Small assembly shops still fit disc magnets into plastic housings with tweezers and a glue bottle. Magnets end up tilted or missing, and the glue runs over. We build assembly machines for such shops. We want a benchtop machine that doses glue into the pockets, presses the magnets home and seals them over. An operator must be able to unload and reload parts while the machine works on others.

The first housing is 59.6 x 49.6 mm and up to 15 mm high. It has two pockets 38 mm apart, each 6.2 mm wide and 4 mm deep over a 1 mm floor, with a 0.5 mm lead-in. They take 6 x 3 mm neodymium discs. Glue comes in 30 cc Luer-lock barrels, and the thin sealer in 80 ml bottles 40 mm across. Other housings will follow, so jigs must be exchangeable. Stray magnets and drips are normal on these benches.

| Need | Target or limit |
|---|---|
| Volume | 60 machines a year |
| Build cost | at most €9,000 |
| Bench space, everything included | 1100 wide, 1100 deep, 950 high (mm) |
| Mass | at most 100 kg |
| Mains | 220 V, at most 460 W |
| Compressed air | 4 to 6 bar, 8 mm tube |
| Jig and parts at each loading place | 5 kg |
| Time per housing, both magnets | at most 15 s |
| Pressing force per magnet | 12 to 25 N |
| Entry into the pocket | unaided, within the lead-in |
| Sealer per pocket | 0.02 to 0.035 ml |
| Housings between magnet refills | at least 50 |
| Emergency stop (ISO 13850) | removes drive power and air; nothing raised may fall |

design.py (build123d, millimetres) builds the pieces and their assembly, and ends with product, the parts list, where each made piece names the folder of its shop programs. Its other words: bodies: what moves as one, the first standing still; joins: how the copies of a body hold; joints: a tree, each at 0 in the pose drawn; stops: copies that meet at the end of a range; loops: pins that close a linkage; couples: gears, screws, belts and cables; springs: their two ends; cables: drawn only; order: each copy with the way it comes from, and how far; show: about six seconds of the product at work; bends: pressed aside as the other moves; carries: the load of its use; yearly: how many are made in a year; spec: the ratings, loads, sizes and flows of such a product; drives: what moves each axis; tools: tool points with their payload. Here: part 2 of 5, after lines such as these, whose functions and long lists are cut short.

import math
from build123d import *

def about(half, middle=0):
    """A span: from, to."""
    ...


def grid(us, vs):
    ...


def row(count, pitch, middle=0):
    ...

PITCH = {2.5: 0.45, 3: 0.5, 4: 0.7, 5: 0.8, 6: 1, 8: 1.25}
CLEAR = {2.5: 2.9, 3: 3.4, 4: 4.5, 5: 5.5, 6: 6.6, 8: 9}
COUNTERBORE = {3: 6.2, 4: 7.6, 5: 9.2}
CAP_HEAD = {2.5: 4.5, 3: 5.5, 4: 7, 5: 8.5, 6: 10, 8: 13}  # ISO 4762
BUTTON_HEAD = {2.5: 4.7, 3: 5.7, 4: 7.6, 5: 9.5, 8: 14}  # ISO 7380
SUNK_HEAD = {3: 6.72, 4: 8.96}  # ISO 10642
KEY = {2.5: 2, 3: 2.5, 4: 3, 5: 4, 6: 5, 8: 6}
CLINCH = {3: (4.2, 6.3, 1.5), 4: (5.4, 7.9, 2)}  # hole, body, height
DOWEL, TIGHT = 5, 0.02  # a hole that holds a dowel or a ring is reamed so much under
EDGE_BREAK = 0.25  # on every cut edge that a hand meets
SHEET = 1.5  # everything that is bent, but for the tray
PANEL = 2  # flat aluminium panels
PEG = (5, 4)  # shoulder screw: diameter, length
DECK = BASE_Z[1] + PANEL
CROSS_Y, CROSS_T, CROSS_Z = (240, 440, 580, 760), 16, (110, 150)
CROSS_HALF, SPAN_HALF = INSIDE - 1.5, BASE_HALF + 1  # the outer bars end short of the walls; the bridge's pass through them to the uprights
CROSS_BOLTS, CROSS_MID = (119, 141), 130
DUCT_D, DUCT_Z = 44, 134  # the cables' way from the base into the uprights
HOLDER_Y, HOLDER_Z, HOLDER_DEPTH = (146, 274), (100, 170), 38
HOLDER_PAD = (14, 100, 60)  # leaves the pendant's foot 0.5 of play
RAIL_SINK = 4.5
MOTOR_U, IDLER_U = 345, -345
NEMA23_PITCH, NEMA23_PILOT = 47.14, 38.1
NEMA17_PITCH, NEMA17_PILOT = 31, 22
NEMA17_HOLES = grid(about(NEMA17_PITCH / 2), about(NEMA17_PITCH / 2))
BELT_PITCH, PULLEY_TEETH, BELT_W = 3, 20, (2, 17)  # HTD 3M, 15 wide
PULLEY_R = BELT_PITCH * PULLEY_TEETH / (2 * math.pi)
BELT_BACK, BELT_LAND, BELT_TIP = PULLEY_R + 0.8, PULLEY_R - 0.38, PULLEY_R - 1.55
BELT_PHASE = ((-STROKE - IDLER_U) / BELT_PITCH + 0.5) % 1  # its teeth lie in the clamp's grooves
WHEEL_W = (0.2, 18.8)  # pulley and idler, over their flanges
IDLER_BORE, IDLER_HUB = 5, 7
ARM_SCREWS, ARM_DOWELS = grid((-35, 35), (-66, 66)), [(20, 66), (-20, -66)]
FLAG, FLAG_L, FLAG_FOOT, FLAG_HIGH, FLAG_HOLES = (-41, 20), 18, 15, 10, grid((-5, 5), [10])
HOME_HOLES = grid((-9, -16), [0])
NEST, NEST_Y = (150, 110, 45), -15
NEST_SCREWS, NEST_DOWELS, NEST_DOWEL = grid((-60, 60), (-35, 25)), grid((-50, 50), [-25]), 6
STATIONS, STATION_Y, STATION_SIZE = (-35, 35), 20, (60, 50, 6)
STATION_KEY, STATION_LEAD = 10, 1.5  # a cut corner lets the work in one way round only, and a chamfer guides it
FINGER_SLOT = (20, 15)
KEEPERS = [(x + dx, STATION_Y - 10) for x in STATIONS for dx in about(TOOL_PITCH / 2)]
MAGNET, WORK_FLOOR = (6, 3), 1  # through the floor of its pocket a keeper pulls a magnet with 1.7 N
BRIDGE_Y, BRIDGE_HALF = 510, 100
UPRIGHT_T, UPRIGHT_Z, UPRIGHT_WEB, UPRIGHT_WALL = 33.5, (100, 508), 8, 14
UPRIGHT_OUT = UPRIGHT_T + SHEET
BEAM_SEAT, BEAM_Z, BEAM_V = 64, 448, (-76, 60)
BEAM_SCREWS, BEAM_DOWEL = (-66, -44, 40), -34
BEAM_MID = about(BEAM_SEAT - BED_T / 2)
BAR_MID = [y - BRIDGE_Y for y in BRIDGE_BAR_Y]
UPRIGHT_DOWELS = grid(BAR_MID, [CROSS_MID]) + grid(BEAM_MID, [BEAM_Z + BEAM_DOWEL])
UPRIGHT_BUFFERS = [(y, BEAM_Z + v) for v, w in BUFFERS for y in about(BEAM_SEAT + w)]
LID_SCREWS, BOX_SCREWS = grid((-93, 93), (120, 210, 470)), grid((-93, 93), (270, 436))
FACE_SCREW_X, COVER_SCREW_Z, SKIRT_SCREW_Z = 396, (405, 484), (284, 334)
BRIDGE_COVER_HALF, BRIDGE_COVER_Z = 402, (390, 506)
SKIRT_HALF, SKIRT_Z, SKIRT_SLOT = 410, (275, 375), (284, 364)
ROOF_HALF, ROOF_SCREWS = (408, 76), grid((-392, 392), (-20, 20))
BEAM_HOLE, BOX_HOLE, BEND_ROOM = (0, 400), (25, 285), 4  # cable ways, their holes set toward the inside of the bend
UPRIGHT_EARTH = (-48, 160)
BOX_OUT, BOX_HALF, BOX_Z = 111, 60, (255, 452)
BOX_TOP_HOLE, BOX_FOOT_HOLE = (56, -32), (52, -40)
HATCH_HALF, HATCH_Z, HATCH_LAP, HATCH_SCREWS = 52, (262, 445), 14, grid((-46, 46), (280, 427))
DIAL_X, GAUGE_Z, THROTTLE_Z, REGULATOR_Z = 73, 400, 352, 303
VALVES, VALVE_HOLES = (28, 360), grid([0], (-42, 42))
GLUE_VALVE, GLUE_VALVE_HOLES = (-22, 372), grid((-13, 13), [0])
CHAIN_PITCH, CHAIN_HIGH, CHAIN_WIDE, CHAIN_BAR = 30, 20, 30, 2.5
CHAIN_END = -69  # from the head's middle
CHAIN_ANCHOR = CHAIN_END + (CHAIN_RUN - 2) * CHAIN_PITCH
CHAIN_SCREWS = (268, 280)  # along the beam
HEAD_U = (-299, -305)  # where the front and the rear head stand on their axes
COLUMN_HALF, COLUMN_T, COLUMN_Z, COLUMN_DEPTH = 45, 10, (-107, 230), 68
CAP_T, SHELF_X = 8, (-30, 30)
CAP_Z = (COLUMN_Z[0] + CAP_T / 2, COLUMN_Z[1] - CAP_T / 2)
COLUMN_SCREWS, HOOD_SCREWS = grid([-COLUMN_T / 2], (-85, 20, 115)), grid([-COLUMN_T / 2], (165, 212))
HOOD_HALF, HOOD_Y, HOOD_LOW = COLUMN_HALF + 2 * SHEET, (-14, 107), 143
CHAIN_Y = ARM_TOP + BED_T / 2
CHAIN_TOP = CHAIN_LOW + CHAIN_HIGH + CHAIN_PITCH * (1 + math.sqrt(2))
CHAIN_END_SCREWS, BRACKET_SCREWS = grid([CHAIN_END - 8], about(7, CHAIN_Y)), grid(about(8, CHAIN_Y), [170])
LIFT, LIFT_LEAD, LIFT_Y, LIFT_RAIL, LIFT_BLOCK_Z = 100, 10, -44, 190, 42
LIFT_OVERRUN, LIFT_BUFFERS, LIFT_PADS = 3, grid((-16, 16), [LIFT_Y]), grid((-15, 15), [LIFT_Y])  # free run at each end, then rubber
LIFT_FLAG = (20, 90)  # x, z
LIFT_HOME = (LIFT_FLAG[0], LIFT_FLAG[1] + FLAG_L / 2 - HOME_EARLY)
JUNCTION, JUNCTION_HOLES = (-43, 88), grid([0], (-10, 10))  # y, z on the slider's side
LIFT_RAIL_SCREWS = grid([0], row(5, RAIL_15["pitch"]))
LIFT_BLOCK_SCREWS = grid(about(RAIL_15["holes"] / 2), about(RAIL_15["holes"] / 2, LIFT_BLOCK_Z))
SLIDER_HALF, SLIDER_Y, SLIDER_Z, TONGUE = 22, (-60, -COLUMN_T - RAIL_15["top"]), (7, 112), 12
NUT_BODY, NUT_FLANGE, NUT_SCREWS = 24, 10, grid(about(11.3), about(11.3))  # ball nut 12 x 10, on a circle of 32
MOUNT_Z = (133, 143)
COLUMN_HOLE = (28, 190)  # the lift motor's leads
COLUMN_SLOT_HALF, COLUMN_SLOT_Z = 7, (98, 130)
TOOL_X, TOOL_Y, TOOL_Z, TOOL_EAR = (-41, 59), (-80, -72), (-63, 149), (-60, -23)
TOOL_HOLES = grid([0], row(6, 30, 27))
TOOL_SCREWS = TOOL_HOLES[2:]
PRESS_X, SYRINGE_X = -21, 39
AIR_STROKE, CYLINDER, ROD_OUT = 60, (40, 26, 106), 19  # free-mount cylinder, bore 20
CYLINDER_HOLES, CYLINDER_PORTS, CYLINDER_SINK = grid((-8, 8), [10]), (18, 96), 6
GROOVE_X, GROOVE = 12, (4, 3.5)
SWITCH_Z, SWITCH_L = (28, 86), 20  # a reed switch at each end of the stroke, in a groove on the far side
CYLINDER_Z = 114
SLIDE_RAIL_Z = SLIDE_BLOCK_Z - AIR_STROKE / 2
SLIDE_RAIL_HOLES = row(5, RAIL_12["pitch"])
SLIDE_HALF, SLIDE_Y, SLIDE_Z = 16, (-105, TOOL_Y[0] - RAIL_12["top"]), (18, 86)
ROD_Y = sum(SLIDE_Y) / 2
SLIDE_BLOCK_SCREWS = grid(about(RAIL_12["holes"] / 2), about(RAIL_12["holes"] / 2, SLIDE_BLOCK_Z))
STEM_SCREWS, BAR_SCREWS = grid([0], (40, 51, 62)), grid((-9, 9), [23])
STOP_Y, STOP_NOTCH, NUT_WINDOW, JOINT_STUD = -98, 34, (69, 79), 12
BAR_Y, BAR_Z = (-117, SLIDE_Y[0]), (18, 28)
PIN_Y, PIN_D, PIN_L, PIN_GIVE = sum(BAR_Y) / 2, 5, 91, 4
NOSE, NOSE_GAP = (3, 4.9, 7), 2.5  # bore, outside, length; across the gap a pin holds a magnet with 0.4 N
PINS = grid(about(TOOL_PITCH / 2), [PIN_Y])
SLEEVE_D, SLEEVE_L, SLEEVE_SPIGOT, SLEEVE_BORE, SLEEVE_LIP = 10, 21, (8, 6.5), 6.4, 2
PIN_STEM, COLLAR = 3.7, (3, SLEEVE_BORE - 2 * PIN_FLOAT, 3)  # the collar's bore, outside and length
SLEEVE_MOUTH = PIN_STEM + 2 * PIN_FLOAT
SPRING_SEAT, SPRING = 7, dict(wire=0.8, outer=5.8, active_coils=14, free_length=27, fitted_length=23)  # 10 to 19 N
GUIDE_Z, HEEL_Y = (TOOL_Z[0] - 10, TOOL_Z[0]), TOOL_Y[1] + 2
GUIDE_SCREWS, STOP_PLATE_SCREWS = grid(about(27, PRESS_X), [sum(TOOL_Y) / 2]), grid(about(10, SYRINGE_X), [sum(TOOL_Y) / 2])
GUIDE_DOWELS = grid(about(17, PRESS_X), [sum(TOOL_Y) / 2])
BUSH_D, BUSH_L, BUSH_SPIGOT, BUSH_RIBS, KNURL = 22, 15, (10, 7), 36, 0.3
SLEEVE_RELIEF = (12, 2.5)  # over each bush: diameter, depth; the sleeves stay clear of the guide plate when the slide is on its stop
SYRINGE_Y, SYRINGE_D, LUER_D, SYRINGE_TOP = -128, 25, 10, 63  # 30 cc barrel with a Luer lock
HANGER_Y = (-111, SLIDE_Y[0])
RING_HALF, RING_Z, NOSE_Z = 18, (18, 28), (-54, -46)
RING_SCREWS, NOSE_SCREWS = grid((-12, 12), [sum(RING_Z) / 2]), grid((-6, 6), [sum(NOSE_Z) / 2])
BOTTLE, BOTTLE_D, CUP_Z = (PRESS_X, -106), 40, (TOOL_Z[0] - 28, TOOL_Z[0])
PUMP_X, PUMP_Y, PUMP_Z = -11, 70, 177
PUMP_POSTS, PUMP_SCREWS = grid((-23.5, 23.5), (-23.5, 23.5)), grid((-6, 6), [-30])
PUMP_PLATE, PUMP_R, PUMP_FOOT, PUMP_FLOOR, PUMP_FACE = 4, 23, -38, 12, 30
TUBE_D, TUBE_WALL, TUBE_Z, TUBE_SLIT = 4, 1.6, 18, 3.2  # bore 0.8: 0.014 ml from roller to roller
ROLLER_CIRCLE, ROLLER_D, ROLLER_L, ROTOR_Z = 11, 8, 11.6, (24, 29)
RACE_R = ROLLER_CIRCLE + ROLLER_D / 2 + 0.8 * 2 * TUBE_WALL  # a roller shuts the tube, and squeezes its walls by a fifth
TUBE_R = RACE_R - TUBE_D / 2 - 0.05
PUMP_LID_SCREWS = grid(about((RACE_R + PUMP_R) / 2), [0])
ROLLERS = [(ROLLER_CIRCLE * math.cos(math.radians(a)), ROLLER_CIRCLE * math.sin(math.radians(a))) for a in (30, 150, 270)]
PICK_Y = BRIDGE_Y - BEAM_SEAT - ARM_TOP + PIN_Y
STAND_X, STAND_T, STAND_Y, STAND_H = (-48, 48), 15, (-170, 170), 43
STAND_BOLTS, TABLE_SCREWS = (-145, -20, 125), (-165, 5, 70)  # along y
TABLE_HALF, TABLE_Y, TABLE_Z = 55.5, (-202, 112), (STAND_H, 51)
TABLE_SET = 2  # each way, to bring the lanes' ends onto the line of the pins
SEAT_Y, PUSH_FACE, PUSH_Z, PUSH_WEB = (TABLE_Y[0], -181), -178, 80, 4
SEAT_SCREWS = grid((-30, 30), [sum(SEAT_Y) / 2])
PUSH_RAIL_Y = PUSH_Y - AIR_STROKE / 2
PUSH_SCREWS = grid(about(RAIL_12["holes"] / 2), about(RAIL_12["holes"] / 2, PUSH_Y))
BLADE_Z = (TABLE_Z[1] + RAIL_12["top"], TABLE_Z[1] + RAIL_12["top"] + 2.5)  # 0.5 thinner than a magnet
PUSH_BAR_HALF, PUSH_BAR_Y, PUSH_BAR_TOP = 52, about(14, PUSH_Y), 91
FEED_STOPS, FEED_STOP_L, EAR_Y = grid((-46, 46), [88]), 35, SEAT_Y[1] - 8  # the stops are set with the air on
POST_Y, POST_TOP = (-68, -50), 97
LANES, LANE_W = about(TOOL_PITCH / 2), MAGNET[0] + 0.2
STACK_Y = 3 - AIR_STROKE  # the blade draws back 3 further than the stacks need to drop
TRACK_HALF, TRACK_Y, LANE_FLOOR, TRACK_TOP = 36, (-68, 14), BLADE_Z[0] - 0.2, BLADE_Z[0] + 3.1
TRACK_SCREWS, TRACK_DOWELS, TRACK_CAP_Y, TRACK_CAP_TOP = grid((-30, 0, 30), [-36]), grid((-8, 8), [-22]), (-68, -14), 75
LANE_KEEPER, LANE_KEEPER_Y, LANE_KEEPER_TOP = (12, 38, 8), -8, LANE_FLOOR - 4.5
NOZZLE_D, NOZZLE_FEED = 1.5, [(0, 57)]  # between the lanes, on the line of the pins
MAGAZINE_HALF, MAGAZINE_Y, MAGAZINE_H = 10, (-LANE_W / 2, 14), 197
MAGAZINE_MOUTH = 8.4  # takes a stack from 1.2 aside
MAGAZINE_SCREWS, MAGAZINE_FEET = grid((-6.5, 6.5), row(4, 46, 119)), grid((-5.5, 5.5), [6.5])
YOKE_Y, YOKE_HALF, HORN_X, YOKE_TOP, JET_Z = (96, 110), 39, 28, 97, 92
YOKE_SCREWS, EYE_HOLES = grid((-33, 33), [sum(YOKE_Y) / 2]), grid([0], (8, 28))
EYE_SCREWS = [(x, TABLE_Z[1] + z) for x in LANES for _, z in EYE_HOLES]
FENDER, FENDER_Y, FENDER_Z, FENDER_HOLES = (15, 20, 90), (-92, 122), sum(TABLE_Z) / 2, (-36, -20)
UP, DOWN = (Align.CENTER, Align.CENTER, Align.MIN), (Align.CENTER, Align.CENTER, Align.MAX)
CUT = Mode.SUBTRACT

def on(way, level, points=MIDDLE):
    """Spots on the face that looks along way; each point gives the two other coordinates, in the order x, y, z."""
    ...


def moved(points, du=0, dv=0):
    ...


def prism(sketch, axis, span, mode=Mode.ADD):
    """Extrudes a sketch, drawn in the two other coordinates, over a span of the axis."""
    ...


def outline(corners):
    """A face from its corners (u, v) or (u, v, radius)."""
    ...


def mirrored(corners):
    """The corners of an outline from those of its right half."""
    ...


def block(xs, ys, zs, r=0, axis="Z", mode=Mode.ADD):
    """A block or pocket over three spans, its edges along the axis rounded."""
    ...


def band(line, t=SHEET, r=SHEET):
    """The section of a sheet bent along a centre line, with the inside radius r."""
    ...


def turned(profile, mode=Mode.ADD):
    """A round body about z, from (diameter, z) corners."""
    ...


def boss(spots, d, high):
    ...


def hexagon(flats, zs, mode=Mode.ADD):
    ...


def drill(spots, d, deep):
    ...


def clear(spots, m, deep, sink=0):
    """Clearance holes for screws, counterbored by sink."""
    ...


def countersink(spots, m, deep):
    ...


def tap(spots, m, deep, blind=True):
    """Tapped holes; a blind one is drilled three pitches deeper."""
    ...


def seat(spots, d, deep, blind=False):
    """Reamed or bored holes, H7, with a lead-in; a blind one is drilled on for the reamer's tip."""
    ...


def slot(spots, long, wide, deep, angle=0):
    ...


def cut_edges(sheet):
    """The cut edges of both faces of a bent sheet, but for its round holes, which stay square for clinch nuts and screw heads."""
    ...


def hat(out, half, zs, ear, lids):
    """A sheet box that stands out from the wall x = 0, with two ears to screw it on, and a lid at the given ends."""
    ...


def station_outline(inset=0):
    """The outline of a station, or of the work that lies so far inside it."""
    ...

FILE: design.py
def make_nest():
    wide, long, high = NEST
    floor = high - STATION_SIZE[2]
    with BuildPart() as nest:
        block(about(wide / 2), about(long / 2), (0, high), 4)
        for x in STATIONS:
            prism(Pos(x, STATION_Y) * station_outline(), "Z", (floor, high), CUT)
        chamfer([edge for rim in nest.faces().sort_by(Axis.Z)[-1].inner_wires() for edge in rim.edges()], STATION_LEAD)
        for x in STATIONS:
            block(about(19, x), (-50, -22), (high - 3, high), 8, mode=CUT)
            for end in (-1, 1):  # room for the fingers
                block(about(FINGER_SLOT[0] / 2, x), about(16, end * long / 2), (high - FINGER_SLOT[1], high), 5.5, mode=CUT)
            drill(on("+Z", high, [(x, -14)]), 13, 12)
        drill(on("+Z", high, grid((-6.5, 6.5), [-28])), 10.5, 10)
        clear(on("+Z", high, NEST_SCREWS), 4, high, 22)
        seat(on("+Z", floor, KEEPERS), MAGNET[0] + 0.05, 10, blind=True)
        seat(on("-Z", 0, NEST_DOWELS), NEST_DOWEL + 0.05, 9, blind=True)
    return nest.part


# ---------------------------------------------------------------- bridge
def make_upright():
    low, high = UPRIGHT_Z
    half, step = BRIDGE_HALF - UPRIGHT_WALL, BEAM_HOLE[1]
    with BuildPart() as upright:
        block((0, UPRIGHT_T), about(BRIDGE_HALF), UPRIGHT_Z)
        # cable duct, narrower beside the buffers' studs
        prism(outline(mirrored([(half, low + 8, 12), (half, step - 8, 12), (half - 4, step + 8, 12), (half - 4, high - UPRIGHT_WALL, 12)])), "X", (UPRIGHT_WEB, UPRIGHT_T), CUT)
        drill(on("+X", UPRIGHT_WEB, [(0, DUCT_Z)] + moved([BEAM_HOLE], dv=-BEND_ROOM)), DUCT_D, UPRIGHT_WEB)
        tap(on("+X", UPRIGHT_WEB, [UPRIGHT_EARTH]), 4, UPRIGHT_WEB, blind=False)
        clear(on("+X", UPRIGHT_WEB, grid(BAR_MID, CROSS_BOLTS)), 8, UPRIGHT_WEB)
        clear(on("+X", UPRIGHT_WEB, moved(grid(BEAM_MID, BEAM_SCREWS), dv=BEAM_Z)), 5, UPRIGHT_WEB)
        seat(on("+X", UPRIGHT_WEB, UPRIGHT_DOWELS), DOWEL - TIGHT, UPRIGHT_WEB)
        tap(on("+X", UPRIGHT_T, LID_SCREWS + BOX_SCREWS), 4, 9)
        tap(on("-X", 0, UPRIGHT_BUFFERS), 6, 12)
        for way, y in (("-Y", -BRIDGE_HALF), ("+Y", BRIDGE_HALF)):
            tap(on(way, y, grid([FACE_SCREW_X - SPAN_HALF], COVER_SCREW_Z + SKIRT_SCREW_Z)), 4, 9.5)
        tap(on("+Z", high, moved(ROOF_SCREWS[2:], -SPAN_HALF)), 4, 9.5)
    return upright.part


def make_upright_lid():
    with BuildPart() as lid:
        block((UPRIGHT_T, UPRIGHT_OUT), about(BRIDGE_HALF), UPRIGHT_Z, 1, "X")
        clear(on("+X", UPRIGHT_OUT, LID_SCREWS + BOX_SCREWS), 4, SHEET)
        drill(on("+X", UPRIGHT_OUT, moved(VALVE_HOLES, *VALVES) + moved(GLUE_VALVE_HOLES, *GLUE_VALVE)), CLINCH[4][0], SHEET)
        drill(on("+X", UPRIGHT_OUT, moved([BOX_HOLE], dv=-BEND_ROOM)), 40, SHEET)
    return lid.part


def make_bridge_cover():
    with BuildPart() as cover:
        block(about(BRIDGE_COVER_HALF), (-PANEL, 0), BRIDGE_COVER_Z, 1, "Y")
        clear(on("-Y", -PANEL, grid(about(FACE_SCREW_X), COVER_SCREW_Z)), 4, PANEL)
    return cover.part


def make_skirt():
    with BuildPart() as skirt:
        block(about(SKIRT_HALF), (-PANEL, 0), SKIRT_Z, 10, "Y")
        slot(on("-Y", -PANEL, grid(about(FACE_SCREW_X), [sum(SKIRT_SLOT) / 2])), SKIRT_SLOT[1] - SKIRT_SLOT[0] + CLEAR[4], CLEAR[4], PANEL, 90)
    return skirt.part


def make_roof():
    with BuildPart() as roof:
        block(about(ROOF_HALF[0]), about(ROOF_HALF[1]), (0, PANEL), 2)
        clear(on("+Z", PANEL, ROOF_SCREWS), 4, PANEL)
        clear(on("+Z", PANEL, [(side * u, side * BEAM_MID[0]) for side, u in grid((-1, 1), CHAIN_SCREWS)]), 3, PANEL)
    return roof.part


def side_box():
    out = BOX_OUT - UPRIGHT_OUT
    hat(out, BOX_HALF, BOX_Z, BRIDGE_HALF, BOX_Z)
    clear(on("+X", SHEET, BOX_SCREWS), 4, SHEET)
    drill(on("+Z", BOX_Z[1], moved([BOX_TOP_HOLE], -UPRIGHT_OUT)), 32, SHEET)
    block(about(SHEET, out), about(HATCH_HALF - HATCH_LAP), (HATCH_Z[0] + HATCH_LAP, HATCH_Z[1] - HATCH_LAP), 6, "X", CUT)  # hoses and leads are plugged in through here
    drill(on("+X", out, HATCH_SCREWS), CLINCH[3][0], SHEET)


def make_box_hatch():
    with BuildPart() as hatch:
        block((0, SHEET), about(HATCH_HALF), HATCH_Z, 4, "X")
        clear(on("+X", SHEET, HATCH_SCREWS), 3, SHEET)
    return hatch.part


def make_valve_box():
    with BuildPart() as box:
        side_box()
    return box.part


def make_gauge_box():
    with BuildPart() as box:
        side_box()
        for z, d in ((GAUGE_Z, 40.4), (THROTTLE_Z, 12.2), (REGULATOR_Z, 30.4)):
            drill(on("-Y", -BOX_HALF, [(DIAL_X - UPRIGHT_OUT, z)]), d, SHEET)
        drill(on("-Z", BOX_Z[0], moved([BOX_FOOT_HOLE], -UPRIGHT_OUT)), 16, SHEET)
    return box.part


# ---------------------------------------------------------------- heads
def make_column_plate():
    with BuildPart() as plate:
        block(about(COLUMN_HALF), (-COLUMN_T, 0), COLUMN_Z)
        clear(on("-Y", -COLUMN_T, ARM_SCREWS), 5, COLUMN_T, 5)
        seat(on("+Y", 0, ARM_DOWELS), DOWEL + 0.02, COLUMN_T)
        tap(on("+Y", 0, LIFT_RAIL_SCREWS + moved(PUMP_POSTS, PUMP_X, PUMP_Z)), 3, COLUMN_T, blind=False)
        clear(on("+Y", 0, grid(SHELF_X, CAP_Z)), 3, COLUMN_T)
        clear(on("+Y", 0, grid(SHELF_X, [sum(MOUNT_Z) / 2])), 4, COLUMN_T, 4)
        drill(on("+Y", 0, [COLUMN_HOLE]), 16, COLUMN_T)
        block(about(COLUMN_SLOT_HALF), (-COLUMN_T, 0), COLUMN_SLOT_Z, 3.2, "Y", CUT)
        tap(on("+Y", 0, [(LIFT_HOME[0], LIFT_HOME[1] + u) for u, _ in HOME_HOLES]), 3, COLUMN_T, blind=False)
        tap(on("-X", -COLUMN_HALF, COLUMN_SCREWS + HOOD_SCREWS) + on("+X", COLUMN_HALF, COLUMN_SCREWS + HOOD_SCREWS), 3, 7.5)
    return plate.part


def make_column_cap():
    with BuildPart() as cap:
        prism(outline(mirrored([(COLUMN_HALF - 0.2, SHEET + 0.2 - COLUMN_DEPTH, 2), (COLUMN_HALF - 0.2, -COLUMN_T)])), "Z", about(CAP_T / 2))
        tap(on("+Y", -COLUMN_T, grid(SHELF_X, [0])), 3, 8)
    return cap.part


def make_lift_mount():
    low, high = MOUNT_Z
    with BuildPart() as mount:
        prism(outline(mirrored([(22, LIFT_Y - 21.5, 3), (36, -22, 3), (36, -COLUMN_T)])), "Z", MOUNT_Z)
        seat(on("+Z", high, [(0, LIFT_Y)]), NEMA17_PILOT + 0.1, high - low)
        clear(on("-Z", low, moved(NEMA17_HOLES, dv=LIFT_Y)), 3, high - low, 4)
        tap(on("+Y", -COLUMN_T, grid(SHELF_X, [(low + high) / 2])), 4, 12)
        tap(on("+Z", high, LIFT_BUFFERS), 4, high - low, blind=False)
    return mount.part


def make_lift_slider():
    with BuildPart() as slider:
        block(about(SLIDER_HALF), SLIDER_Y, SLIDER_Z)
        block(about(TONGUE / 2), (TOOL_Y[1], SLIDER_Y[0]), SLIDER_Z)
        drill(on("+Z", SLIDER_Z[1], [(0, LIFT_Y)]), 14, SLIDER_Z[1] - SLIDER_Z[0])
        seat(on("+Z", SLIDER_Z[1], [(0, LIFT_Y)]), NUT_BODY + 0.1, 31)
        tap(on("+Z", SLIDER_Z[1], moved(NUT_SCREWS, dv=LIFT_Y)), 4, 8)
        clear(on("-Y", SLIDER_Y[0], LIFT_BLOCK_SCREWS), 3, SLIDER_Y[1] - SLIDER_Y[0], 7.5)
        tap(on("-Y", TOOL_Y[1], TOOL_SCREWS), 5, 10.5)
        tap(on("+Y", SLIDER_Y[1], moved([(-v, u) for u, v in FLAG_HOLES], *LIFT_FLAG)) + on("-X", -SLIDER_HALF, moved(JUNCTION_HOLES, *JUNCTION)), 3, 6)
    return slider.part


def make_column_cover(brushed=True):
    x, y = COLUMN_HALF + SHEET / 2, SHEET / 2 - COLUMN_DEPTH
    with BuildPart() as cover:
        prism(band([(-x, 0), (-x, y), (x, y), (x, 0)]), "Z", COLUMN_Z)
        block(about(TONGUE / 2 + 1), about(SHEET, y), (SLIDER_Z[0] - LIFT - LIFT_OVERRUN - 3, COLUMN_SLOT_Z[1]), 1, "Y", CUT)  # for the tongue, and the switches' leads over it
        clear(on("+X", HOOD_HALF, COLUMN_SCREWS + HOOD_SCREWS), 3, 2 * HOOD_HALF)
        if brushed:
            chamfer(cut_edges(cover), EDGE_BREAK)
    return cover.part


def make_hood():
    x, z = HOOD_HALF - SHEET / 2, COLUMN_Z[1] + 1.5 * SHEET
    with BuildPart() as hood:
        prism(band([(-x, HOOD_LOW), (-x, z), (x, z), (x, HOOD_LOW)]), "Y", HOOD_Y)
        fillet(hood.edges().filter_by(Axis.X).group_by(Axis.Z)[0].group_by(Axis.Y)[-1], 10)
        clear(on("+X", HOOD_HALF, HOOD_SCREWS), 3, 2 * HOOD_HALF)
        drill(on("-X", -HOOD_HALF, BRACKET_SCREWS), CLINCH[3][0], SHEET)
    return hood.part


def make_chain_bracket():
    x, z = -HOOD_HALF - SHEET / 2, CHAIN_TOP + SHEET / 2
    with BuildPart() as bracket:
        prism(band([(x, z + 22), (x, z), (CHAIN_END - 16, z)]), "Y", about(CHAIN_WIDE / 2, CHAIN_Y))
        clear(on("+X", -HOOD_HALF, BRACKET_SCREWS) + on("-Z", CHAIN_TOP, CHAIN_END_SCREWS), 3, SHEET)
    return bracket.part


def make_tool_plate():
    (left, right), (low, high), t = TOOL_X, TOOL_Z, TOOL_Y[1] - TOOL_Y[0]
    pad = ROD_Y + CYLINDER[1] / 2
    with BuildPart() as plate:
        prism(outline([(TOOL_EAR[0], low), (right, low), (right, high), (left, high), (left, TOOL_EAR[1], 8), (*TOOL_EAR, 4)]), "Y", TOOL_Y)
        block(TOOL_X, (pad, TOOL_Y[0]), (CYLINDER_Z, high))  # the cylinders' seat
        clear(on("-Y", TOOL_Y[0], TOOL_SCREWS), 5, t, 5)
        clear(on("-Y", TOOL_Y[0], TOOL_HOLES[:2]), 5, t)
        for x in (PRESS_X, SYRINGE_X):
            tap(on("-Y", pad, moved(CYLINDER_HOLES, x, CYLINDER_Z)), 5, TOOL_Y[1] - pad, blind=False)
            tap(on("-Y", TOOL_Y[0], moved(grid([x], SLIDE_RAIL_HOLES), dv=SLIDE_RAIL_Z)), 3, t, blind=False)
        tap(on("-Z", low, GUIDE_SCREWS + STOP_PLATE_SCREWS), 4, 8)
        seat(on("-Z", low, GUIDE_DOWELS), 3.02, 6.5)
    return plate.part


def make_air_slide():
    low, high = SLIDE_Z
    t = SLIDE_Y[1] - SLIDE_Y[0]
    with BuildPart() as slide:
        prism(outline(mirrored([(5, STOP_NOTCH, 2.1), (5, low), (SLIDE_HALF, low), (SLIDE_HALF, high - 16), (8, high)])), "Y", SLIDE_Y)
        clear(on("-Y", SLIDE_Y[0], SLIDE_BLOCK_SCREWS), 3, t, 3)
        tap(on("-Y", SLIDE_Y[0], STEM_SCREWS + BAR_SCREWS), 4, t, blind=False)
        block(about(8), SLIDE_Y, NUT_WINDOW, 2.1, "Y", CUT)  # for the floating joint's lock nut
        tap(on("+Z", high, [(0, ROD_Y)]), 6, high - NUT_WINDOW[1], blind=False)
    return slide.part


def make_press_bar():
    low, high = BAR_Z
    with BuildPart() as bar:
        prism(outline(mirrored([(25, low), (25, high, 1), (6, high, 3.2), (6, 68, 2)])), "Y", BAR_Y)
        clear(on("-Y", BAR_Y[0], STEM_SCREWS), 4, 12, 4)
        clear(on("-Y", BAR_Y[0], BAR_SCREWS), 4, 12)
        seat(on("-Z", low, PINS), SLEEVE_SPIGOT[0], SPRING_SEAT)
    return bar.part


SLEEVE_OUTSIDE = [(SLEEVE_SPIGOT[0] - 0.5, SLEEVE_SPIGOT[1]), (SLEEVE_SPIGOT[0] + 0.05, SLEEVE_SPIGOT[1] - 0.6), (SLEEVE_SPIGOT[0] + 0.05, 0), (SLEEVE_D, 0), (SLEEVE_D, -SLEEVE_L)]
PIN_BORE = PIN_D + 0.05


def make_spring_sleeve():
    with BuildPart() as sleeve:
        turned([*SLEEVE_OUTSIDE, (0, -SLEEVE_L), (0, SLEEVE_SPIGOT[1])])
        drill(on("+Z", SLEEVE_SPIGOT[1]), SLEEVE_BORE, SLEEVE_SPIGOT[1] + SLEEVE_L - SLEEVE_LIP)
        drill(on("-Z", -SLEEVE_L), SLEEVE_MOUTH, SLEEVE_LIP)
    return sleeve.part


PIN_SHOULDER = -COLLAR[2] - SLEEVE_LIP - PIN_GIVE  # meets the sleeve before the spring is solid
PIN_NECK = [(COLLAR[0] - 0.6, 0), (COLLAR[0] + 0.03, -0.5), (COLLAR[0] + 0.03, -COLLAR[2]), (PIN_STEM, -COLLAR[2]), (PIN_STEM, PIN_SHOULDER), (PIN_D, PIN_SHOULDER)]
PIN_END, NOSE_SEAT = NOSE_GAP - PIN_L, NOSE[2] - PIN_L
PIN_TIP = [(NOSE[0] - 0.4, PIN_END), (NOSE[0] + 0.03, PIN_END + 0.3), (NOSE[0] + 0.03, NOSE_SEAT), (PIN_D, NOSE_SEAT)]


def make_press_pin():
    with BuildPart() as pin:
        turned([(0, 0), *PIN_NECK, *PIN_TIP[::-1], (0, PIN_END)])
    return pin.part


def make_pin_nose():  # non-magnetic: it keeps the magnet so far from the pin's iron that the nest's keeper takes it over
    bore, outside, long = NOSE
    with BuildPart() as nose:
        boss(on("-Z", 0), outside, long)
        drill(on("+Z", 0), bore, long)
    return nose.part


def make_pin_collar():
    with BuildPart() as collar:
        boss(on("-Z", 0), *COLLAR[1:])
        drill(on("+Z", 0), COLLAR[0], COLLAR[2])
    return collar.part


def make_press_spring():
    with BuildPart() as spring:
        boss(on("+Z", 0), SPRING["outer"], SPRING["fitted_length"])
        drill(on("-Z", 0), SPRING["outer"] - 2 * SPRING["wire"], SPRING["fitted_length"])
    return spring.part


def make_guide_plate():
    with BuildPart() as plate:
        block(about(38, PRESS_X), (PIN_Y - 13, HEEL_Y), GUIDE_Z, 3)
        clear(on("-Z", GUIDE_Z[0], GUIDE_SCREWS), 4, 10, 4.5)
        seat(on("-Z", GUIDE_Z[0], moved(PINS, PRESS_X)), BUSH_SPIGOT[0], 10)
        drill(on("+Z", GUIDE_Z[1], moved(PINS, PRESS_X)), *SLEEVE_RELIEF)
        seat(on("-Z", GUIDE_Z[0], GUIDE_DOWELS), 3 - TIGHT, 10)
        tap(on("-Z", GUIDE_Z[0], [(PRESS_X, STOP_Y)]), 8, 10, blind=False)
    return plate.part


BUSH_OUTSIDE = [(BUSH_SPIGOT[0] - 0.6, BUSH_SPIGOT[1]), (BUSH_SPIGOT[0] + 0.03, BUSH_SPIGOT[1] - 0.8), (BUSH_SPIGOT[0] + 0.03, 0), (BUSH_D - 1, 0), (BUSH_D, -0.5), (BUSH_D, -BUSH_L)]


def make_pin_bush():
    with BuildPart() as bush:
        turned([*BUSH_OUTSIDE, (0, -BUSH_L), (0, BUSH_SPIGOT[1])])
        seat(on("+Z", BUSH_SPIGOT[1]), PIN_BORE, BUSH_SPIGOT[1] + BUSH_L)
        with PolarLocations(BUSH_D / 2 + KNURL, BUSH_RIBS):  # straight knurl
            Box(2 * math.sqrt(2) * KNURL, 2 * math.sqrt(2) * KNURL, BUSH_L, rotation=(0, 0, 45), align=DOWN, mode=CUT)
    return bush.part


def make_stop_plate():
    with BuildPart() as plate:
        block(about(17, SYRINGE_X), (SLIDE_Y[0] + 0.5, HEEL_Y), GUIDE_Z, 2)
        clear(on("-Z", GUIDE_Z[0], STOP_PLATE_SCREWS), 4, 10, 4.5)
        tap(on("-Z", GUIDE_Z[0], [(SYRINGE_X, STOP_Y)]), 8, 10, blind=False)
    return plate.part


def make_syringe_hanger():
    with BuildPart() as hanger:
        prism(outline(mirrored([(11, NOSE_Z[0] - 1, 1), (17, -22, 10), (17, 31, 2), (9, 31, 3.2), (9, 68, 2)])), "Y", HANGER_Y)
        countersink(on("-Y", HANGER_Y[0], STEM_SCREWS), 4, 6)
        countersink(on("+Y", HANGER_Y[1], RING_SCREWS + NOSE_SCREWS), 3, 6)
    return hanger.part


def holder_ring(half, zs, d, screws):
    """A ring round the syringe, with a pinch screw from the side."""
    prism(outline(mirrored([(half, SYRINGE_Y - half, half - 5), (half, HANGER_Y[0])])), "Z", zs)
    seat(on("+Z", zs[1], [(0, SYRINGE_Y)]), d + 0.2, zs[1] - zs[0])
    tap(on("+Y", HANGER_Y[0], screws), 3, 7)
    tap(on("+X", half, [(SYRINGE_Y, sum(zs) / 2)]), 4, half, blind=False)


def make_barrel_ring():
    with BuildPart() as ring:
        holder_ring(RING_HALF, RING_Z, SYRINGE_D, RING_SCREWS)
        tap(on("-Y", SYRINGE_Y - RING_HALF, [(0, sum(RING_Z) / 2)]), 4, RING_HALF, blind=False)
    return ring.part


def make_nose_ring():
    with BuildPart() as ring:
        holder_ring(10.5, NOSE_Z, LUER_D, NOSE_SCREWS)
    return ring.part


def make_bottle_cup():
    with BuildPart() as cup:
        prism(outline([(PRESS_X - 33, HEEL_Y), (PRESS_X - 33, BOTTLE[1] - 24, 24), (PRESS_X + 33, BOTTLE[1] - 24, 24), (PRESS_X + 33, HEEL_Y)]), "Z", CUP_Z)
        drill(on("+Z", CUP_Z[1], [BOTTLE]), BOTTLE_D + 0.4, 24)
        clear(on("-Z", CUP_Z[0], GUIDE_SCREWS), 4, 28, 4.5)
    return cup.part


def make_pump_plate():
    with BuildPart() as plate:
        block(about(30), (PUMP_FOOT, 30), (0, PUMP_PLATE), 5)
        seat(on("-Z", 0), NEMA17_PILOT + 0.1, PUMP_PLATE)
        countersink(on("+Z", PUMP_PLATE, NEMA17_HOLES + PUMP_POSTS), 3, PUMP_PLATE)
        tap(on("+Z", PUMP_PLATE, PUMP_SCREWS), 3, PUMP_PLATE, blind=False)
    return plate.part


def make_pump_housing():
    with BuildPart() as housing:
        with BuildSketch(Plane.XY.offset(PUMP_PLATE)):
            add(outline(mirrored([(PUMP_R, PUMP_FOOT, 3), (PUMP_R, 0)])))
            Circle(PUMP_R)
        extrude(amount=TUBE_Z + 4 - PUMP_PLATE)
        boss(on("+Z", PUMP_PLATE), 2 * PUMP_R, PUMP_FACE - PUMP_PLATE)
        boss(on("-Z", PUMP_PLATE), NEMA17_PILOT + 0.05, 1.5)  # centres the race on the motor
        tap(on("+Z", PUMP_FACE, PUMP_LID_SCREWS), 2.5, 7)
        drill(on("+Z", PUMP_FACE), 2 * RACE_R, PUMP_FACE - PUMP_FLOOR)
        drill(on("+Z", PUMP_FACE), 7, PUMP_FACE)
        seat(on("-Y", PUMP_FOOT, grid(about(TUBE_R), [TUBE_Z])), TUBE_D, -PUMP_FOOT)  # the tube's ways in and out
        for x in about(TUBE_R):  # it snaps in through slits: with the lid off it is wound in and out past the rotor, connectors and all
            block(about(TUBE_SLIT / 2, x), (PUMP_FOOT, 0), (TUBE_Z, PUMP_FACE), mode=CUT)
        clear(on("+Z", TUBE_Z + 4, PUMP_SCREWS), 3, TUBE_Z, 5.5)
        drill(on("+Y", PUMP_R, [(0, 22)]), 3.4, 8)  # for the key of the rotor's set screw
    return housing.part


def make_pump_lid():  # clear; it keeps fingers off the rollers
    with BuildPart() as lid:
        boss(on("+Z", PUMP_FACE), 2 * PUMP_R, PANEL)
        slot(on("+Z", PUMP_FACE + PANEL, grid(about(PUMP_R), [0])), PUMP_R - RACE_R + CLEAR[2.5], CLEAR[2.5], PANEL)
    return lid.part


def make_pump_rotor():
    low, high = ROTOR_Z
    tip = (ROLLER_CIRCLE + 2 * 4) / ROLLER_CIRCLE
    with BuildPart() as rotor:
        prism(outline([(x * tip, y * tip, 4) for x, y in ROLLERS]), "Z", ROTOR_Z)
        boss(on("-Z", low), 11, low - PUMP_FLOOR - 1)
        seat(on("-Z", PUMP_FLOOR + 1), 5.02, 12, blind=True)
        seat(on("-Z", low, ROLLERS), 3 - TIGHT, high - low)
        tap(on("+Y", 5.5, [(0, 22)]), 3, 5.5, blind=False)
    return rotor.part

ROLLER_BORE = 3.1
ROLLER_OUTSIDE = [(ROLLER_D - 2, ROLLER_L), (ROLLER_D, ROLLER_L - 1.5), (ROLLER_D, 0)]  # the taper leads the tube in


def make_pump_roller():
    with BuildPart() as roller:
        turned([*ROLLER_OUTSIDE, (0, 0), (0, ROLLER_L)])
        seat(on("+Z", ROLLER_L), ROLLER_BORE, ROLLER_L)
    return roller.part


# ---------------------------------------------------------------- feeder
BEARER_SCREWS = [y - PICK_Y for y in CROSS_Y[:2]]


def make_feeder_bearer():
    with BuildPart() as bearer:
        block(about(STAND_T / 2), STAND_Y, (CROSS_Z[1] - DECK, -PANEL))
        clear(on("+Z", -PANEL, grid([0], BEARER_SCREWS)), 5, 23, 13)
        tap(on("+Z", -PANEL, grid([0], STAND_BOLTS)), 5, 13)
    return bearer.part


def make_feeder_stand():
    front, back = STAND_Y
    with BuildPart() as stand:
        prism(outline([(front, 0), (back, 0), (back, STAND_H, 12), (front - 14, STAND_H), (front - 14, 14, 20)]), "X", about(STAND_T / 2))
        for span in ((-112, -34), (18, 58)):
            block(about(STAND_T), span, (10, STAND_H - 12), 8.5, "X", CUT)
        clear(on("+Z", STAND_H, grid([0], STAND_BOLTS)), 5, STAND_H, 15)
        tap(on("+Z", STAND_H, grid([0], TABLE_SCREWS)), 4, 10)
    return stand.part


FEED_POSTS = [(x, sum(POST_Y) / 2) for x, _ in FEED_STOPS]
POST_SCREWS = [(x + dx, y) for x, y in FEED_POSTS for dx in (-4, 4)]
FENDER_SCREWS = [(y + dy, sum(TABLE_Z) / 2) for y, dy in grid(FENDER_Y, FENDER_HOLES)]


def make_feeder_table():
    low, high = TABLE_Z
    with BuildPart() as table:
        block(about(TABLE_HALF), TABLE_Y, TABLE_Z, 2)
        for wide, deep in ((CLEAR[4], high - low), (COUNTERBORE[4], 4.5)):
            slot(on("+Z", high, grid(STAND_X, TABLE_SCREWS)), wide + 2 * TABLE_SET, wide, deep, 90)
        tap(on("+Z", high, moved(grid([0], SLIDE_RAIL_HOLES), dv=PUSH_RAIL_Y)), 3, 8, blind=False)
        tap(on("+Z", high, SEAT_SCREWS + TRACK_SCREWS), 4, 8, blind=False)
        seat(on("+Z", high, TRACK_DOWELS), DOWEL - TIGHT, 8)
        clear(on("-Z", low, POST_SCREWS + YOKE_SCREWS), 3, 8, 4)
        tap(on("-X", -TABLE_HALF, FENDER_SCREWS) + on("+X", TABLE_HALF, FENDER_SCREWS), 3, 6)
    return table.part


def make_cylinder_seat():
    low, bed = TABLE_Z[1], PUSH_Z - CYLINDER[1] / 2
    with BuildPart() as part:
        prism(outline(mirrored([(TABLE_HALF - 1.5, low), (TABLE_HALF - 1.5, POST_TOP, 7), (38, POST_TOP, 7), (38, bed, 3.2)])), "Y", SEAT_Y)
        block(about(TABLE_HALF), (SEAT_Y[0], EAR_Y), (bed, POST_TOP), mode=CUT)  # room for the flow control
        clear(on("+Z", bed, SEAT_SCREWS), 4, bed - low, bed - low - 5)
        tap(on("+Z", bed, [(x, PUSH_FACE - z) for x, z in CYLINDER_HOLES]), 5, bed - low, blind=False)
        tap(on("-Y", EAR_Y, FEED_STOPS), 5, SEAT_Y[1] - EAR_Y, blind=False)
    return part.part


def make_stop_post():
    with BuildPart() as post:
        prism(outline(mirrored([(8, TABLE_Z[1]), (8, POST_TOP, 7)])), "Y", POST_Y)
        tap(on("-Y", POST_Y[0], [(0, FEED_STOPS[0][1])]), 5, POST_Y[1] - POST_Y[0], blind=False)
        tap(on("-Z", TABLE_Z[1], moved(POST_SCREWS[:2], -FEED_POSTS[0][0])), 3, 8)
    return post.part


def make_push_bar():
    with BuildPart() as bar:
        prism(outline(mirrored([(32, BLADE_Z[1]), (32, BLADE_Z[1] + 4.5, 4.2), (PUSH_BAR_HALF, BLADE_Z[1] + 4.5), (PUSH_BAR_HALF, PUSH_BAR_TOP, 3)])), "Y", PUSH_BAR_Y)
        clear(on("+Z", PUSH_BAR_TOP, PUSH_SCREWS), 3, 25, 5)
        clear(on("-Y", PUSH_BAR_Y[0], [(0, PUSH_Z)]), 6, PUSH_WEB)  # the rod finds its own line before its two nuts are drawn tight
        drill(on("+Y", PUSH_BAR_Y[1], [(0, PUSH_Z)]), 15, PUSH_BAR_Y[1] - PUSH_BAR_Y[0] - PUSH_WEB)
    return bar.part


def make_blade():  # a blunt, non-magnetic slide that pushes the lowest magnet out of each stack
    inner, outer, (front, back), tip = LANES[1] - 2.7, LANES[1] + 2.7, PUSH_BAR_Y, -MAGNET[0] / 2
    with BuildPart() as blade:
        prism(outline(mirrored([(outer, front, 2), (outer, tip), (inner, tip), (inner, back, 3)])), "Z", BLADE_Z)
        clear(on("+Z", BLADE_Z[1], PUSH_SCREWS), 3, 3)
    return blade.part


def make_track():  # hard anodised, and not magnetic
    wide, long, _ = LANE_KEEPER
    with BuildPart() as track:
        block(about(TRACK_HALF), TRACK_Y, (TABLE_Z[1], TRACK_TOP), 2)
        slot(on("+Z", TRACK_TOP, grid(LANES, [TRACK_Y[0]])), LANE_W - 2 * TRACK_Y[0], LANE_W, TRACK_TOP - LANE_FLOOR, 90)
        for x in LANES:
            block(about(1.9, x), (0, TRACK_Y[1]), (LANE_FLOOR, TRACK_TOP), mode=CUT)  # a sensor looks along here at the magnet
            block(about(wide / 2 + 0.2, x), about(long / 2 + 0.2, LANE_KEEPER_Y), (TABLE_Z[1], LANE_KEEPER_TOP), 3.2, mode=CUT)
        feed = on("+Y", TRACK_Y[1], NOZZLE_FEED)
        tap(feed, 5, 5)
        drill(feed, 5 - PITCH[5], TRACK_Y[1] + 2)
        drill(on("+Z", TRACK_TOP), NOZZLE_D, TRACK_TOP - NOZZLE_FEED[0][1])  # blows up into each pin's nose, which the head holds 2 over it
        clear(on("+Z", TRACK_TOP, TRACK_SCREWS), 4, 17)
        seat(on("+Z", TRACK_TOP, TRACK_DOWELS), DOWEL + 0.02, 17)
    return track.part


def make_lane_keeper():
    wide, long, t = LANE_KEEPER
    with BuildPart() as keeper:
        block(about(wide / 2), about(long / 2), (-t, 0), 3)
    return keeper.part


MAGAZINE_FOOT_SCREWS = [p for x in LANES for p in moved(MAGAZINE_FEET, x, STACK_Y)]


def make_track_cap():
    with BuildPart() as cap:
        block(about(TRACK_HALF), TRACK_CAP_Y, (TRACK_TOP, TRACK_CAP_TOP), 2)
        seat(on("+Z", TRACK_CAP_TOP, grid(LANES, [STACK_Y])), LANE_W, 8)
        clear(on("+Z", TRACK_CAP_TOP, TRACK_SCREWS), 4, 8)
        seat(on("-Z", TRACK_TOP, TRACK_DOWELS), DOWEL + 0.02, 8)
        clear(on("-Z", TRACK_TOP, MAGAZINE_FOOT_SCREWS), 4, 8, 4.5)
    return cap.part


def magazine_mouth():
    """A countersink over the channel and its strip."""
    turned([(0, MAGAZINE_H - MAGAZINE_MOUTH / 2), (MAGAZINE_MOUTH, MAGAZINE_H), (0, MAGAZINE_H)], CUT)


def magazine_channel():
    block(about(MAGAZINE_HALF), MAGAZINE_Y, (0, MAGAZINE_H))
    block(about(LANE_W / 2), about(LANE_W / 2), (0, MAGAZINE_H), mode=CUT)
    tap(on("-Y", MAGAZINE_Y[0], MAGAZINE_SCREWS), 3, 6)
    tap(on("-Z", 0, MAGAZINE_FEET), 4, 10)


def make_magazine():
    with BuildPart() as magazine:
        magazine_channel()
        magazine_mouth()
    return magazine.part


def make_magazine_strip():
    with BuildPart() as strip:
        block(about(MAGAZINE_HALF), (MAGAZINE_Y[0] - SHEET, MAGAZINE_Y[0]), (0, MAGAZINE_H), 1, "Y")
        clear(on("+Y", MAGAZINE_Y[0], MAGAZINE_SCREWS), 3, SHEET)
        slot(on("+Y", MAGAZINE_Y[0], [(0, MAGAZINE_H / 2)]), MAGAZINE_H - 24, 2.5, SHEET, 90)  # shows how many are left
        magazine_mouth()
    return strip.part


def make_sensor_yoke():
    with BuildPart() as yoke:
        prism(outline(mirrored([(YOKE_HALF, TABLE_Z[1]), (YOKE_HALF, YOKE_TOP, 1), (HORN_X, YOKE_TOP, 1), (HORN_X, 84, 3.2)])), "Y", YOKE_Y)
        tap(on("-Z", TABLE_Z[1], YOKE_SCREWS), 3, 8)
        tap(on("-Y", YOKE_Y[0], EYE_SCREWS), 3, 8)
        tap(on("+X", YOKE_HALF, [(sum(YOKE_Y) / 2, JET_Z)]), 5, YOKE_HALF - HORN_X, blind=False)  # joins the air jet's throttle to its hose
    return yoke.part


def make_fender():
    wide, high, long = FENDER
    with BuildPart() as fender:
        block(about(wide / 2), about(long / 2), about(high / 2))
        block(about(wide / 2 - SHEET), about(long / 2), about(high / 2 - SHEET), mode=CUT)
        clear(on("+X", wide / 2, grid(FENDER_HOLES, [0])), 3, wide, SHEET)  # the screws' heads pass the outer wall
    return fender.part


# ---------------------------------------------------------------- bought parts: fasteners
def shank(m, long):
    return [(0, -long), (0.77 * m, -long), (m, 0.12 * m - long)]


def make_cap_screw(m, long):
    with BuildPart() as screw:
        turned([*shank(m, long), (m, 0), (CAP_HEAD[m], 0), (CAP_HEAD[m], 0.9 * m), (0.9 * CAP_HEAD[m], m), (0, m)])
        hexagon(KEY[m], (0.45 * m, m), CUT)
    return screw.part


def make_button_screw(m, long):
    head = BUTTON_HEAD[m]
    with BuildPart() as screw:
        turned([*shank(m, long), (m, 0), (head, 0), (head, 0.08 * m), (0.9 * head, 0.22 * m), (0.42 * head, 0.55 * m), (0, 0.55 * m)])
        hexagon(0.62 * m, (0.15 * m, m), CUT)
    return screw.part


def make_sunk_screw(m, long):
    with BuildPart() as screw:
        turned([*shank(m, long), (m, (m - SUNK_HEAD[m]) / 2), (SUNK_HEAD[m], 0), (0, 0)])
        hexagon(0.62 * m, (-0.44 * m, 0), CUT)
    return screw.part


def make_set_screw(m, long):
    with BuildPart() as screw:
        turned([*shank(m, long), (m, 0), (0, 0)])
        hexagon(m / 2, (-m / 2, 0), CUT)
    return screw.part


def make_shoulder_screw():
    d, long = PEG
    with BuildPart() as screw:
        turned([*shank(4, 5), (4, 0), (d, 0), (d, long), (9, long), (9, long + 3), (0, long + 3)])
        hexagon(2.5, (long + 1, long + 3), CUT)
    return screw.part


def make_nut(m, flats, high):
    with BuildPart() as nut:
        hexagon(flats, (0, high))
        drill(on("+Z", high), m, high)
    return nut.part


def make_lock_nut():
    with BuildPart() as nut:
        hexagon(5.5, (0, 2.4))
        turned([(0, 2.4), (5.2, 2.4), (5.2, 3.6), (4.4, 4), (0, 4)])
        drill(on("+Z", 4), 3, 4)
    return nut.part


def make_dowel(d, long):
    with BuildPart() as dowel:
        boss(on("+Z", 0), d, long)
        chamfer(dowel.edges().filter_by(GeomType.CIRCLE), d / 10)
    return dowel.part


def make_stud(m, long):
    with BuildPart() as part:
        turned([(0, 0), (m, 0), (m, long - 0.5), (m - 1, long), (0, long)])
    return part.part


def make_ring(bore, outside, long):
    with BuildPart() as ring:
        turned([(bore, 0), (outside, 0), (outside, long), (bore, long)])
    return ring.part


def make_clinch_nut(m):
    hole, body, high = CLINCH[m]
    with BuildPart() as nut:
        turned([(m, -0.9), (hole, -0.9), (hole, 0), (body, 0), (body, high), (m, high)])
    return nut.part


def make_standoff(m, flats, long, stud=0):
    with BuildPart() as standoff:
        hexagon(flats, (0, long))
        drill(on("+Z", long), m, 12)
        if stud:
            boss(on("-Z", 0), m, stud)
        else:
            drill(on("-Z", 0), m, 12)
    return standoff.part


def make_e_clip():
    with BuildPart() as clip:
        turned([(4, 0), (9.3, 0), (9.3, 0.7), (4, 0.7)])
        prism(outline([(0, -1.67), (1.1, -1.67), (5, -3), (5, 3), (1.1, 1.67), (0, 1.67)]), "Z", (0, 1), CUT)
    return clip.part


def make_buffer(d, high, m, stud):
    """A rubber foot or buffer on z = 0, its stud pointing down."""
    with BuildPart() as buffer:
        turned([*shank(m, stud), (m, 0), (d, 0), (0.84 * d, high, 1), (0, high)])
    return buffer.part


def make_lift_pad():
    with BuildPart() as pad:
        turned([(0, -3), (8.4, -3), (10, 0), (0, 0)])
    return pad.part


def make_holder_pad():
    t, wide, high = HOLDER_PAD
    with BuildPart() as pad:
        block((0, t), about(wide / 2), about(high / 2, sum(HOLDER_Z) / 2))
    return pad.part


def make_grommet(hole, wall=SHEET):
    with BuildPart() as grommet:
        turned([(hole - 4, -wall - 1.5), (hole + 4, -wall - 1.5), (hole + 4, -wall), (hole, -wall), (hole, 0), (hole + 4, 0), (hole + 4, 1.5), (hole - 4, 1.5)])
    return grommet.part


# ---------------------------------------------------------------- bought parts: guides and drives
def rail_section(kind, play=0):
    w, n, h = kind["width"] / 2 + play, kind["waist"] / 2 + play, kind["high"]
    return outline(mirrored([(w, 0), (w, 0.45 * h), (n, 0.58 * h), (n, 0.68 * h), (w, 0.8 * h), (w, h + play)]))


def make_rail(kind, long):
    with BuildPart() as rail:
        prism(rail_section(kind), "X", about(long / 2))
        holes = on("+Z", kind["high"], grid(row((long - 10) // kind["pitch"] + 1, kind["pitch"]), [0]))
        drill(holes, 3.5, kind["high"])
        drill(holes, 6, RAIL_SINK)
    return rail.part


def block_holes(kind):
    return on("+Z", kind["top"], grid(about(kind["holes"] / 2), about(kind["holes"] / 2)))


def make_rail_block(kind):
    long, wide = kind["block"]
    with BuildPart() as part:
        block(about(kind["steel"] / 2), about(wide / 2), (kind["gap"], kind["top"]))
        block(about(long / 2), about(wide / 2 - 0.5), (kind["gap"], kind["top"] - 0.6))  # end caps with wipers
        prism(rail_section(kind, 0.04), "X", about(long), CUT)
        drill(block_holes(kind), 3, kind["deep"])
    return part.part


def motor_section(side, corner):
    h = side / 2
    return outline(mirrored([(h - corner, -h), (h, corner - h), (h, h - corner), (h - corner, h)]))


def make_axis_motor():
    corners = grid(about(NEMA23_PITCH / 2), about(NEMA23_PITCH / 2))
    with BuildPart() as motor:
        prism(motor_section(56.4, 4), "Z", (-76, 0))
        for x, y in corners:  # room for the screws' heads
            block(about(10, x * 1.22), about(10, y * 1.22), (-76, -5), 4.8, mode=CUT)
        boss(on("+Z", 0), NEMA23_PILOT, 1.6)
        drill(on("+Z", 0, corners), 5.1, 5)
        turned([(0, -70.1), (8.1, -70.1), (8.1, -60.1), (36.6, -60.1), (36.6, -11.9), (8.1, -11.9), (8.1, 2), (0, 2)], CUT)
        block((-34, -28), about(8), (-73, -65))  # the leads' socket
    return motor.part


def make_axis_rotor():
    with BuildPart() as rotor:
        turned([(0, -70), (8, -70), (8, -60), (36, -60), (36, -12), (8, -12), (8, 20.5), (7, 21), (0, 21)])
        block(about(4), (3.5, 5), (3, 21), mode=CUT)
    return rotor.part


def small_motor(long, shaft):
    prism(motor_section(42.3, 4.5), "Z", (-long, 0))
    boss(on("+Z", 0), NEMA17_PILOT, 2)
    drill(on("+Z", 0, NEMA17_HOLES), 3, 4.5)
    turned([(0, 2.9 - long), (shaft + 0.1, 2.9 - long), (shaft + 0.1, 8.9 - long), (25.6, 8.9 - long), (25.6, -7.9), (shaft + 0.1, -7.9), (shaft + 0.1, 2), (0, 2)], CUT)
    block((21, 26), about(8), (2 - long, 9 - long))  # the leads' socket


def make_lift_motor():
    with BuildPart() as motor:
        small_motor(48, 8)
    return motor.part


def make_lift_brake():
    with BuildPart() as brake:
        prism(motor_section(42.3, 4.5), "Z", (-54, -48))
        turned([(0, -78), (40, -78, 2), (40, -54), (0, -54)])
    return brake.part


def make_lift_screw():
    with BuildPart() as screw:
        turned([(0, -45), (8, -45), (8, -39), (25, -39), (25, -8), (8, -8), (8, 4), (12, 4), (12, 169), (10, 170), (0, 170)])
    return screw.part


def make_ball_nut():
    with BuildPart() as nut:
        turned([(12.1, -30), (NUT_BODY - 1, -30), (NUT_BODY, -29.5), (NUT_BODY, 0), (40, 0), (40, NUT_FLANGE), (12.1, NUT_FLANGE)])
        block(about(20), about(15), (-30, NUT_FLANGE), mode=Mode.INTERSECT)
        clear(on("+Z", NUT_FLANGE, NUT_SCREWS), 4, NUT_FLANGE)
    return nut.part


def make_pump_motor():
    with BuildPart() as motor:
        small_motor(48, 5)
    return motor.part


def make_pump_shaft():
    with BuildPart() as shaft:
        turned([(0, -45), (5, -45), (5, -39), (25, -39), (25, -8), (5, -8), (5, 23.6), (4.2, 24), (0, 24)])
        block(about(3), (2, 3), (9, 24), mode=CUT)
    return shaft.part


PULLEY_SCREWS = on("+Y", 7.5, [(0, -3.6)]) + on("+X", 8, [(0, -3.6)])  # the first bears on the shaft's flat


def toothed_wheel():
    low, high = WHEEL_W
    turned([(0, low), (23, low), (23, low + 1.2), (2 * BELT_LAND, low + 1.2), (2 * BELT_LAND, high - 1.2), (23, high - 1.2), (23, high), (0, high)])
    grooves = PolarLocations(BELT_LAND - 0.28, PULLEY_TEETH, 90 - BELT_PHASE * 360 / PULLEY_TEETH).local_locations
    drill([Pos(0, 0, high - 1.2) * groove for groove in grooves], 2, high - low - 2.4)


def make_pulley():
    low = WHEEL_W[0]
    with BuildPart() as pulley:
        toothed_wheel()
        boss(on("-Z", low), 16, 7.5)
        seat(on("-Z", low - 7.5), 8.02, 30)
        drill([s * Pos(0, 0, 1) for s in PULLEY_SCREWS], 3, 6)
    return pulley.part


def make_idler():
    low, high = WHEEL_W
    with BuildPart() as idler:
        toothed_wheel()
        drill(on("+Z", high), IDLER_HUB + 0.1, high - low)
        drill(on("+Z", high) + on("-Z", low), 11, 0.4)  # the bearings' seals
    return idler.part


def make_belt():
    span, arc = MOTOR_U - IDLER_U, math.pi * PULLEY_R

    def point(s, r):
        side, s = (-1) ** int(s // (span + arc)), s % (span + arc)
        turn = max(s - span, 0) / PULLEY_R
        return side * (IDLER_U + min(s, span) + r * math.sin(turn)), side * r * math.cos(turn)

    tooth = [(-0.9, BELT_LAND + 0.03), (-0.4, BELT_TIP + 0.01), (0.4, BELT_TIP + 0.01), (0.9, BELT_LAND + 0.03)]
    teeth = [point((k + BELT_PHASE) * BELT_PITCH + ds, r) for k in range(round(2 * (span + arc) / BELT_PITCH)) for ds, r in tooth]
    with BuildSketch() as back:
        SlotCenterToCenter(span, 2 * BELT_BACK)
    with BuildPart() as belt:
        prism(Face(back.face().outer_wire(), [Wire.make_polygon(teeth)]), "Z", BELT_W)
    return belt.part


def make_home_switch():
    with BuildPart() as switch:
        block((-20, 3), about(6), (0, 3))
        block(about(3), about(6), (0, 12))
        block(about(3), about(3), (4, 12), mode=CUT)
        clear(on("+Z", 3, HOME_HOLES), 3, 3)
    return switch.part


def link_sides(eye=True, pin=True):
    """The sides of a cable chain's link, along x: outer cheeks with eyes at 0, inner cheeks with pins a pitch further on."""
    r, half = CHAIN_HIGH / 2, CHAIN_WIDE / 2
    near, far, nose = r + 0.3, CHAIN_PITCH - r - 0.3, r - 0.1
    start, end = -r * eye, CHAIN_PITCH + r * pin
    for side in (-1, 1):
        prism(outline([(start, r, nose * eye), (start, -r, nose * eye), (far, -r), (far, r)]), "Y", about(0.7, side * (half - 0.7)))
        prism(outline([(near, r), (near, -r), (end, -r, nose * pin), (end, r, nose * pin)]), "Y", about(0.7, side * (half - 2.3)))
        block((near, far), about(1.5, side * (half - 1.5)), about(r))
    if eye:
        drill(on("+Y", half), 5.2, CHAIN_WIDE)
    if pin:
        boss(on("+Y", half - 2, [(CHAIN_PITCH, 0)]) + on("-Y", 2 - half, [(CHAIN_PITCH, 0)]), 5, 2)


CHAIN_FLOOR = (-CHAIN_HIGH / 2, CHAIN_BAR - CHAIN_HIGH / 2)
CHAIN_END_HOLES = on("-Z", CHAIN_FLOOR[0], moved(CHAIN_END_SCREWS, CHAIN_PITCH - CHAIN_END, -CHAIN_Y))


def make_chain_link():
    with BuildPart() as link:
        link_sides()
        for zs in (CHAIN_FLOOR, [-z for z in CHAIN_FLOOR]):  # cross bars
            block(about(4.7, CHAIN_PITCH / 2), about(CHAIN_WIDE / 2), zs)
            block(about(9.5, CHAIN_PITCH / 2), about(CHAIN_WIDE / 2 - 3.2), zs)
    return link.part


def make_chain_anchor():
    with BuildPart() as anchor:
        link_sides(eye=False)
        block((0, CHAIN_PITCH), about(CHAIN_WIDE / 2 - 2), CHAIN_FLOOR)
        slot(on("-Z", CHAIN_FLOOR[0], [(CHAIN_ANCHOR + sum(HEAD_U) / 2 - u, 0) for u in CHAIN_SCREWS]), 9.6, CLEAR[3], CHAIN_BAR)
    return anchor.part


def make_chain_end():
    with BuildPart() as end:
        link_sides(pin=False)
        block((CHAIN_HIGH / 2 + 0.3, CHAIN_PITCH), about(CHAIN_WIDE / 2 - 2), CHAIN_FLOOR)
        clear(CHAIN_END_HOLES, 3, CHAIN_BAR)
    return end.part


# ---------------------------------------------------------------- bought parts: air and glue
PORT_SPOTS = on("+X", CYLINDER[0] / 2, grid([0], CYLINDER_PORTS))


def make_air_cylinder():
    wide, thick, long = CYLINDER
    with BuildPart() as body:
        block(about(wide / 2), about(thick / 2), (0, long), 1.5)
        for x, y in grid(about(GROOVE_X), about(thick / 2)):  # switch grooves
            block(about(GROOVE[0] / 2, x), about(GROOVE[1], y), (17, long), mode=CUT)
        turned([(0, 0), (8.1, 0), (8.1, 22), (20.1, 22), (20.1, 32 + AIR_STROKE), (0, 32 + AIR_STROKE)], CUT)
        drill(on("+Z", long), 21, 2)
        drill(on("+Z", long, grid((-16, 16), [0])), 5, 5)
        drill(on("-Y", -thick / 2, CYLINDER_HOLES), 5.5, thick)
        drill(on("-Y", -thick / 2, CYLINDER_HOLES) + on("+Y", thick / 2, CYLINDER_HOLES), 9.6, CYLINDER_SINK)
        drill(PORT_SPOTS, 5, 5)
    return body.part


def make_piston_rod():
    with BuildPart() as rod:
        turned([*shank(6, ROD_OUT), (6, -5), (8, -5), (8, 22 + AIR_STROKE), (20, 22 + AIR_STROKE), (20, 32 + AIR_STROKE), (0, 32 + AIR_STROKE)])
    return rod.part


def make_cylinder_switch():
    with BuildPart() as switch:
        Box(*GROOVE, SWITCH_L)
    return switch.part


JUNCTION_SIZE, JUNCTION_SOCKETS = (30, 32, 11), row(4, 7)


def make_switch_junction():
    wide, long, high = JUNCTION_SIZE
    with BuildPart() as junction:
        block(about(wide / 2), about(long / 2), (0, high), 1)
        drill(on("-Y", -long / 2, grid(JUNCTION_SOCKETS, [high / 2])), 5, 2)
        clear(on("+Z", high, JUNCTION_HOLES), 3, high)
    return junction.part


FLOW_MOUTH, FITTING_L = (22, 0, 8.5), 16
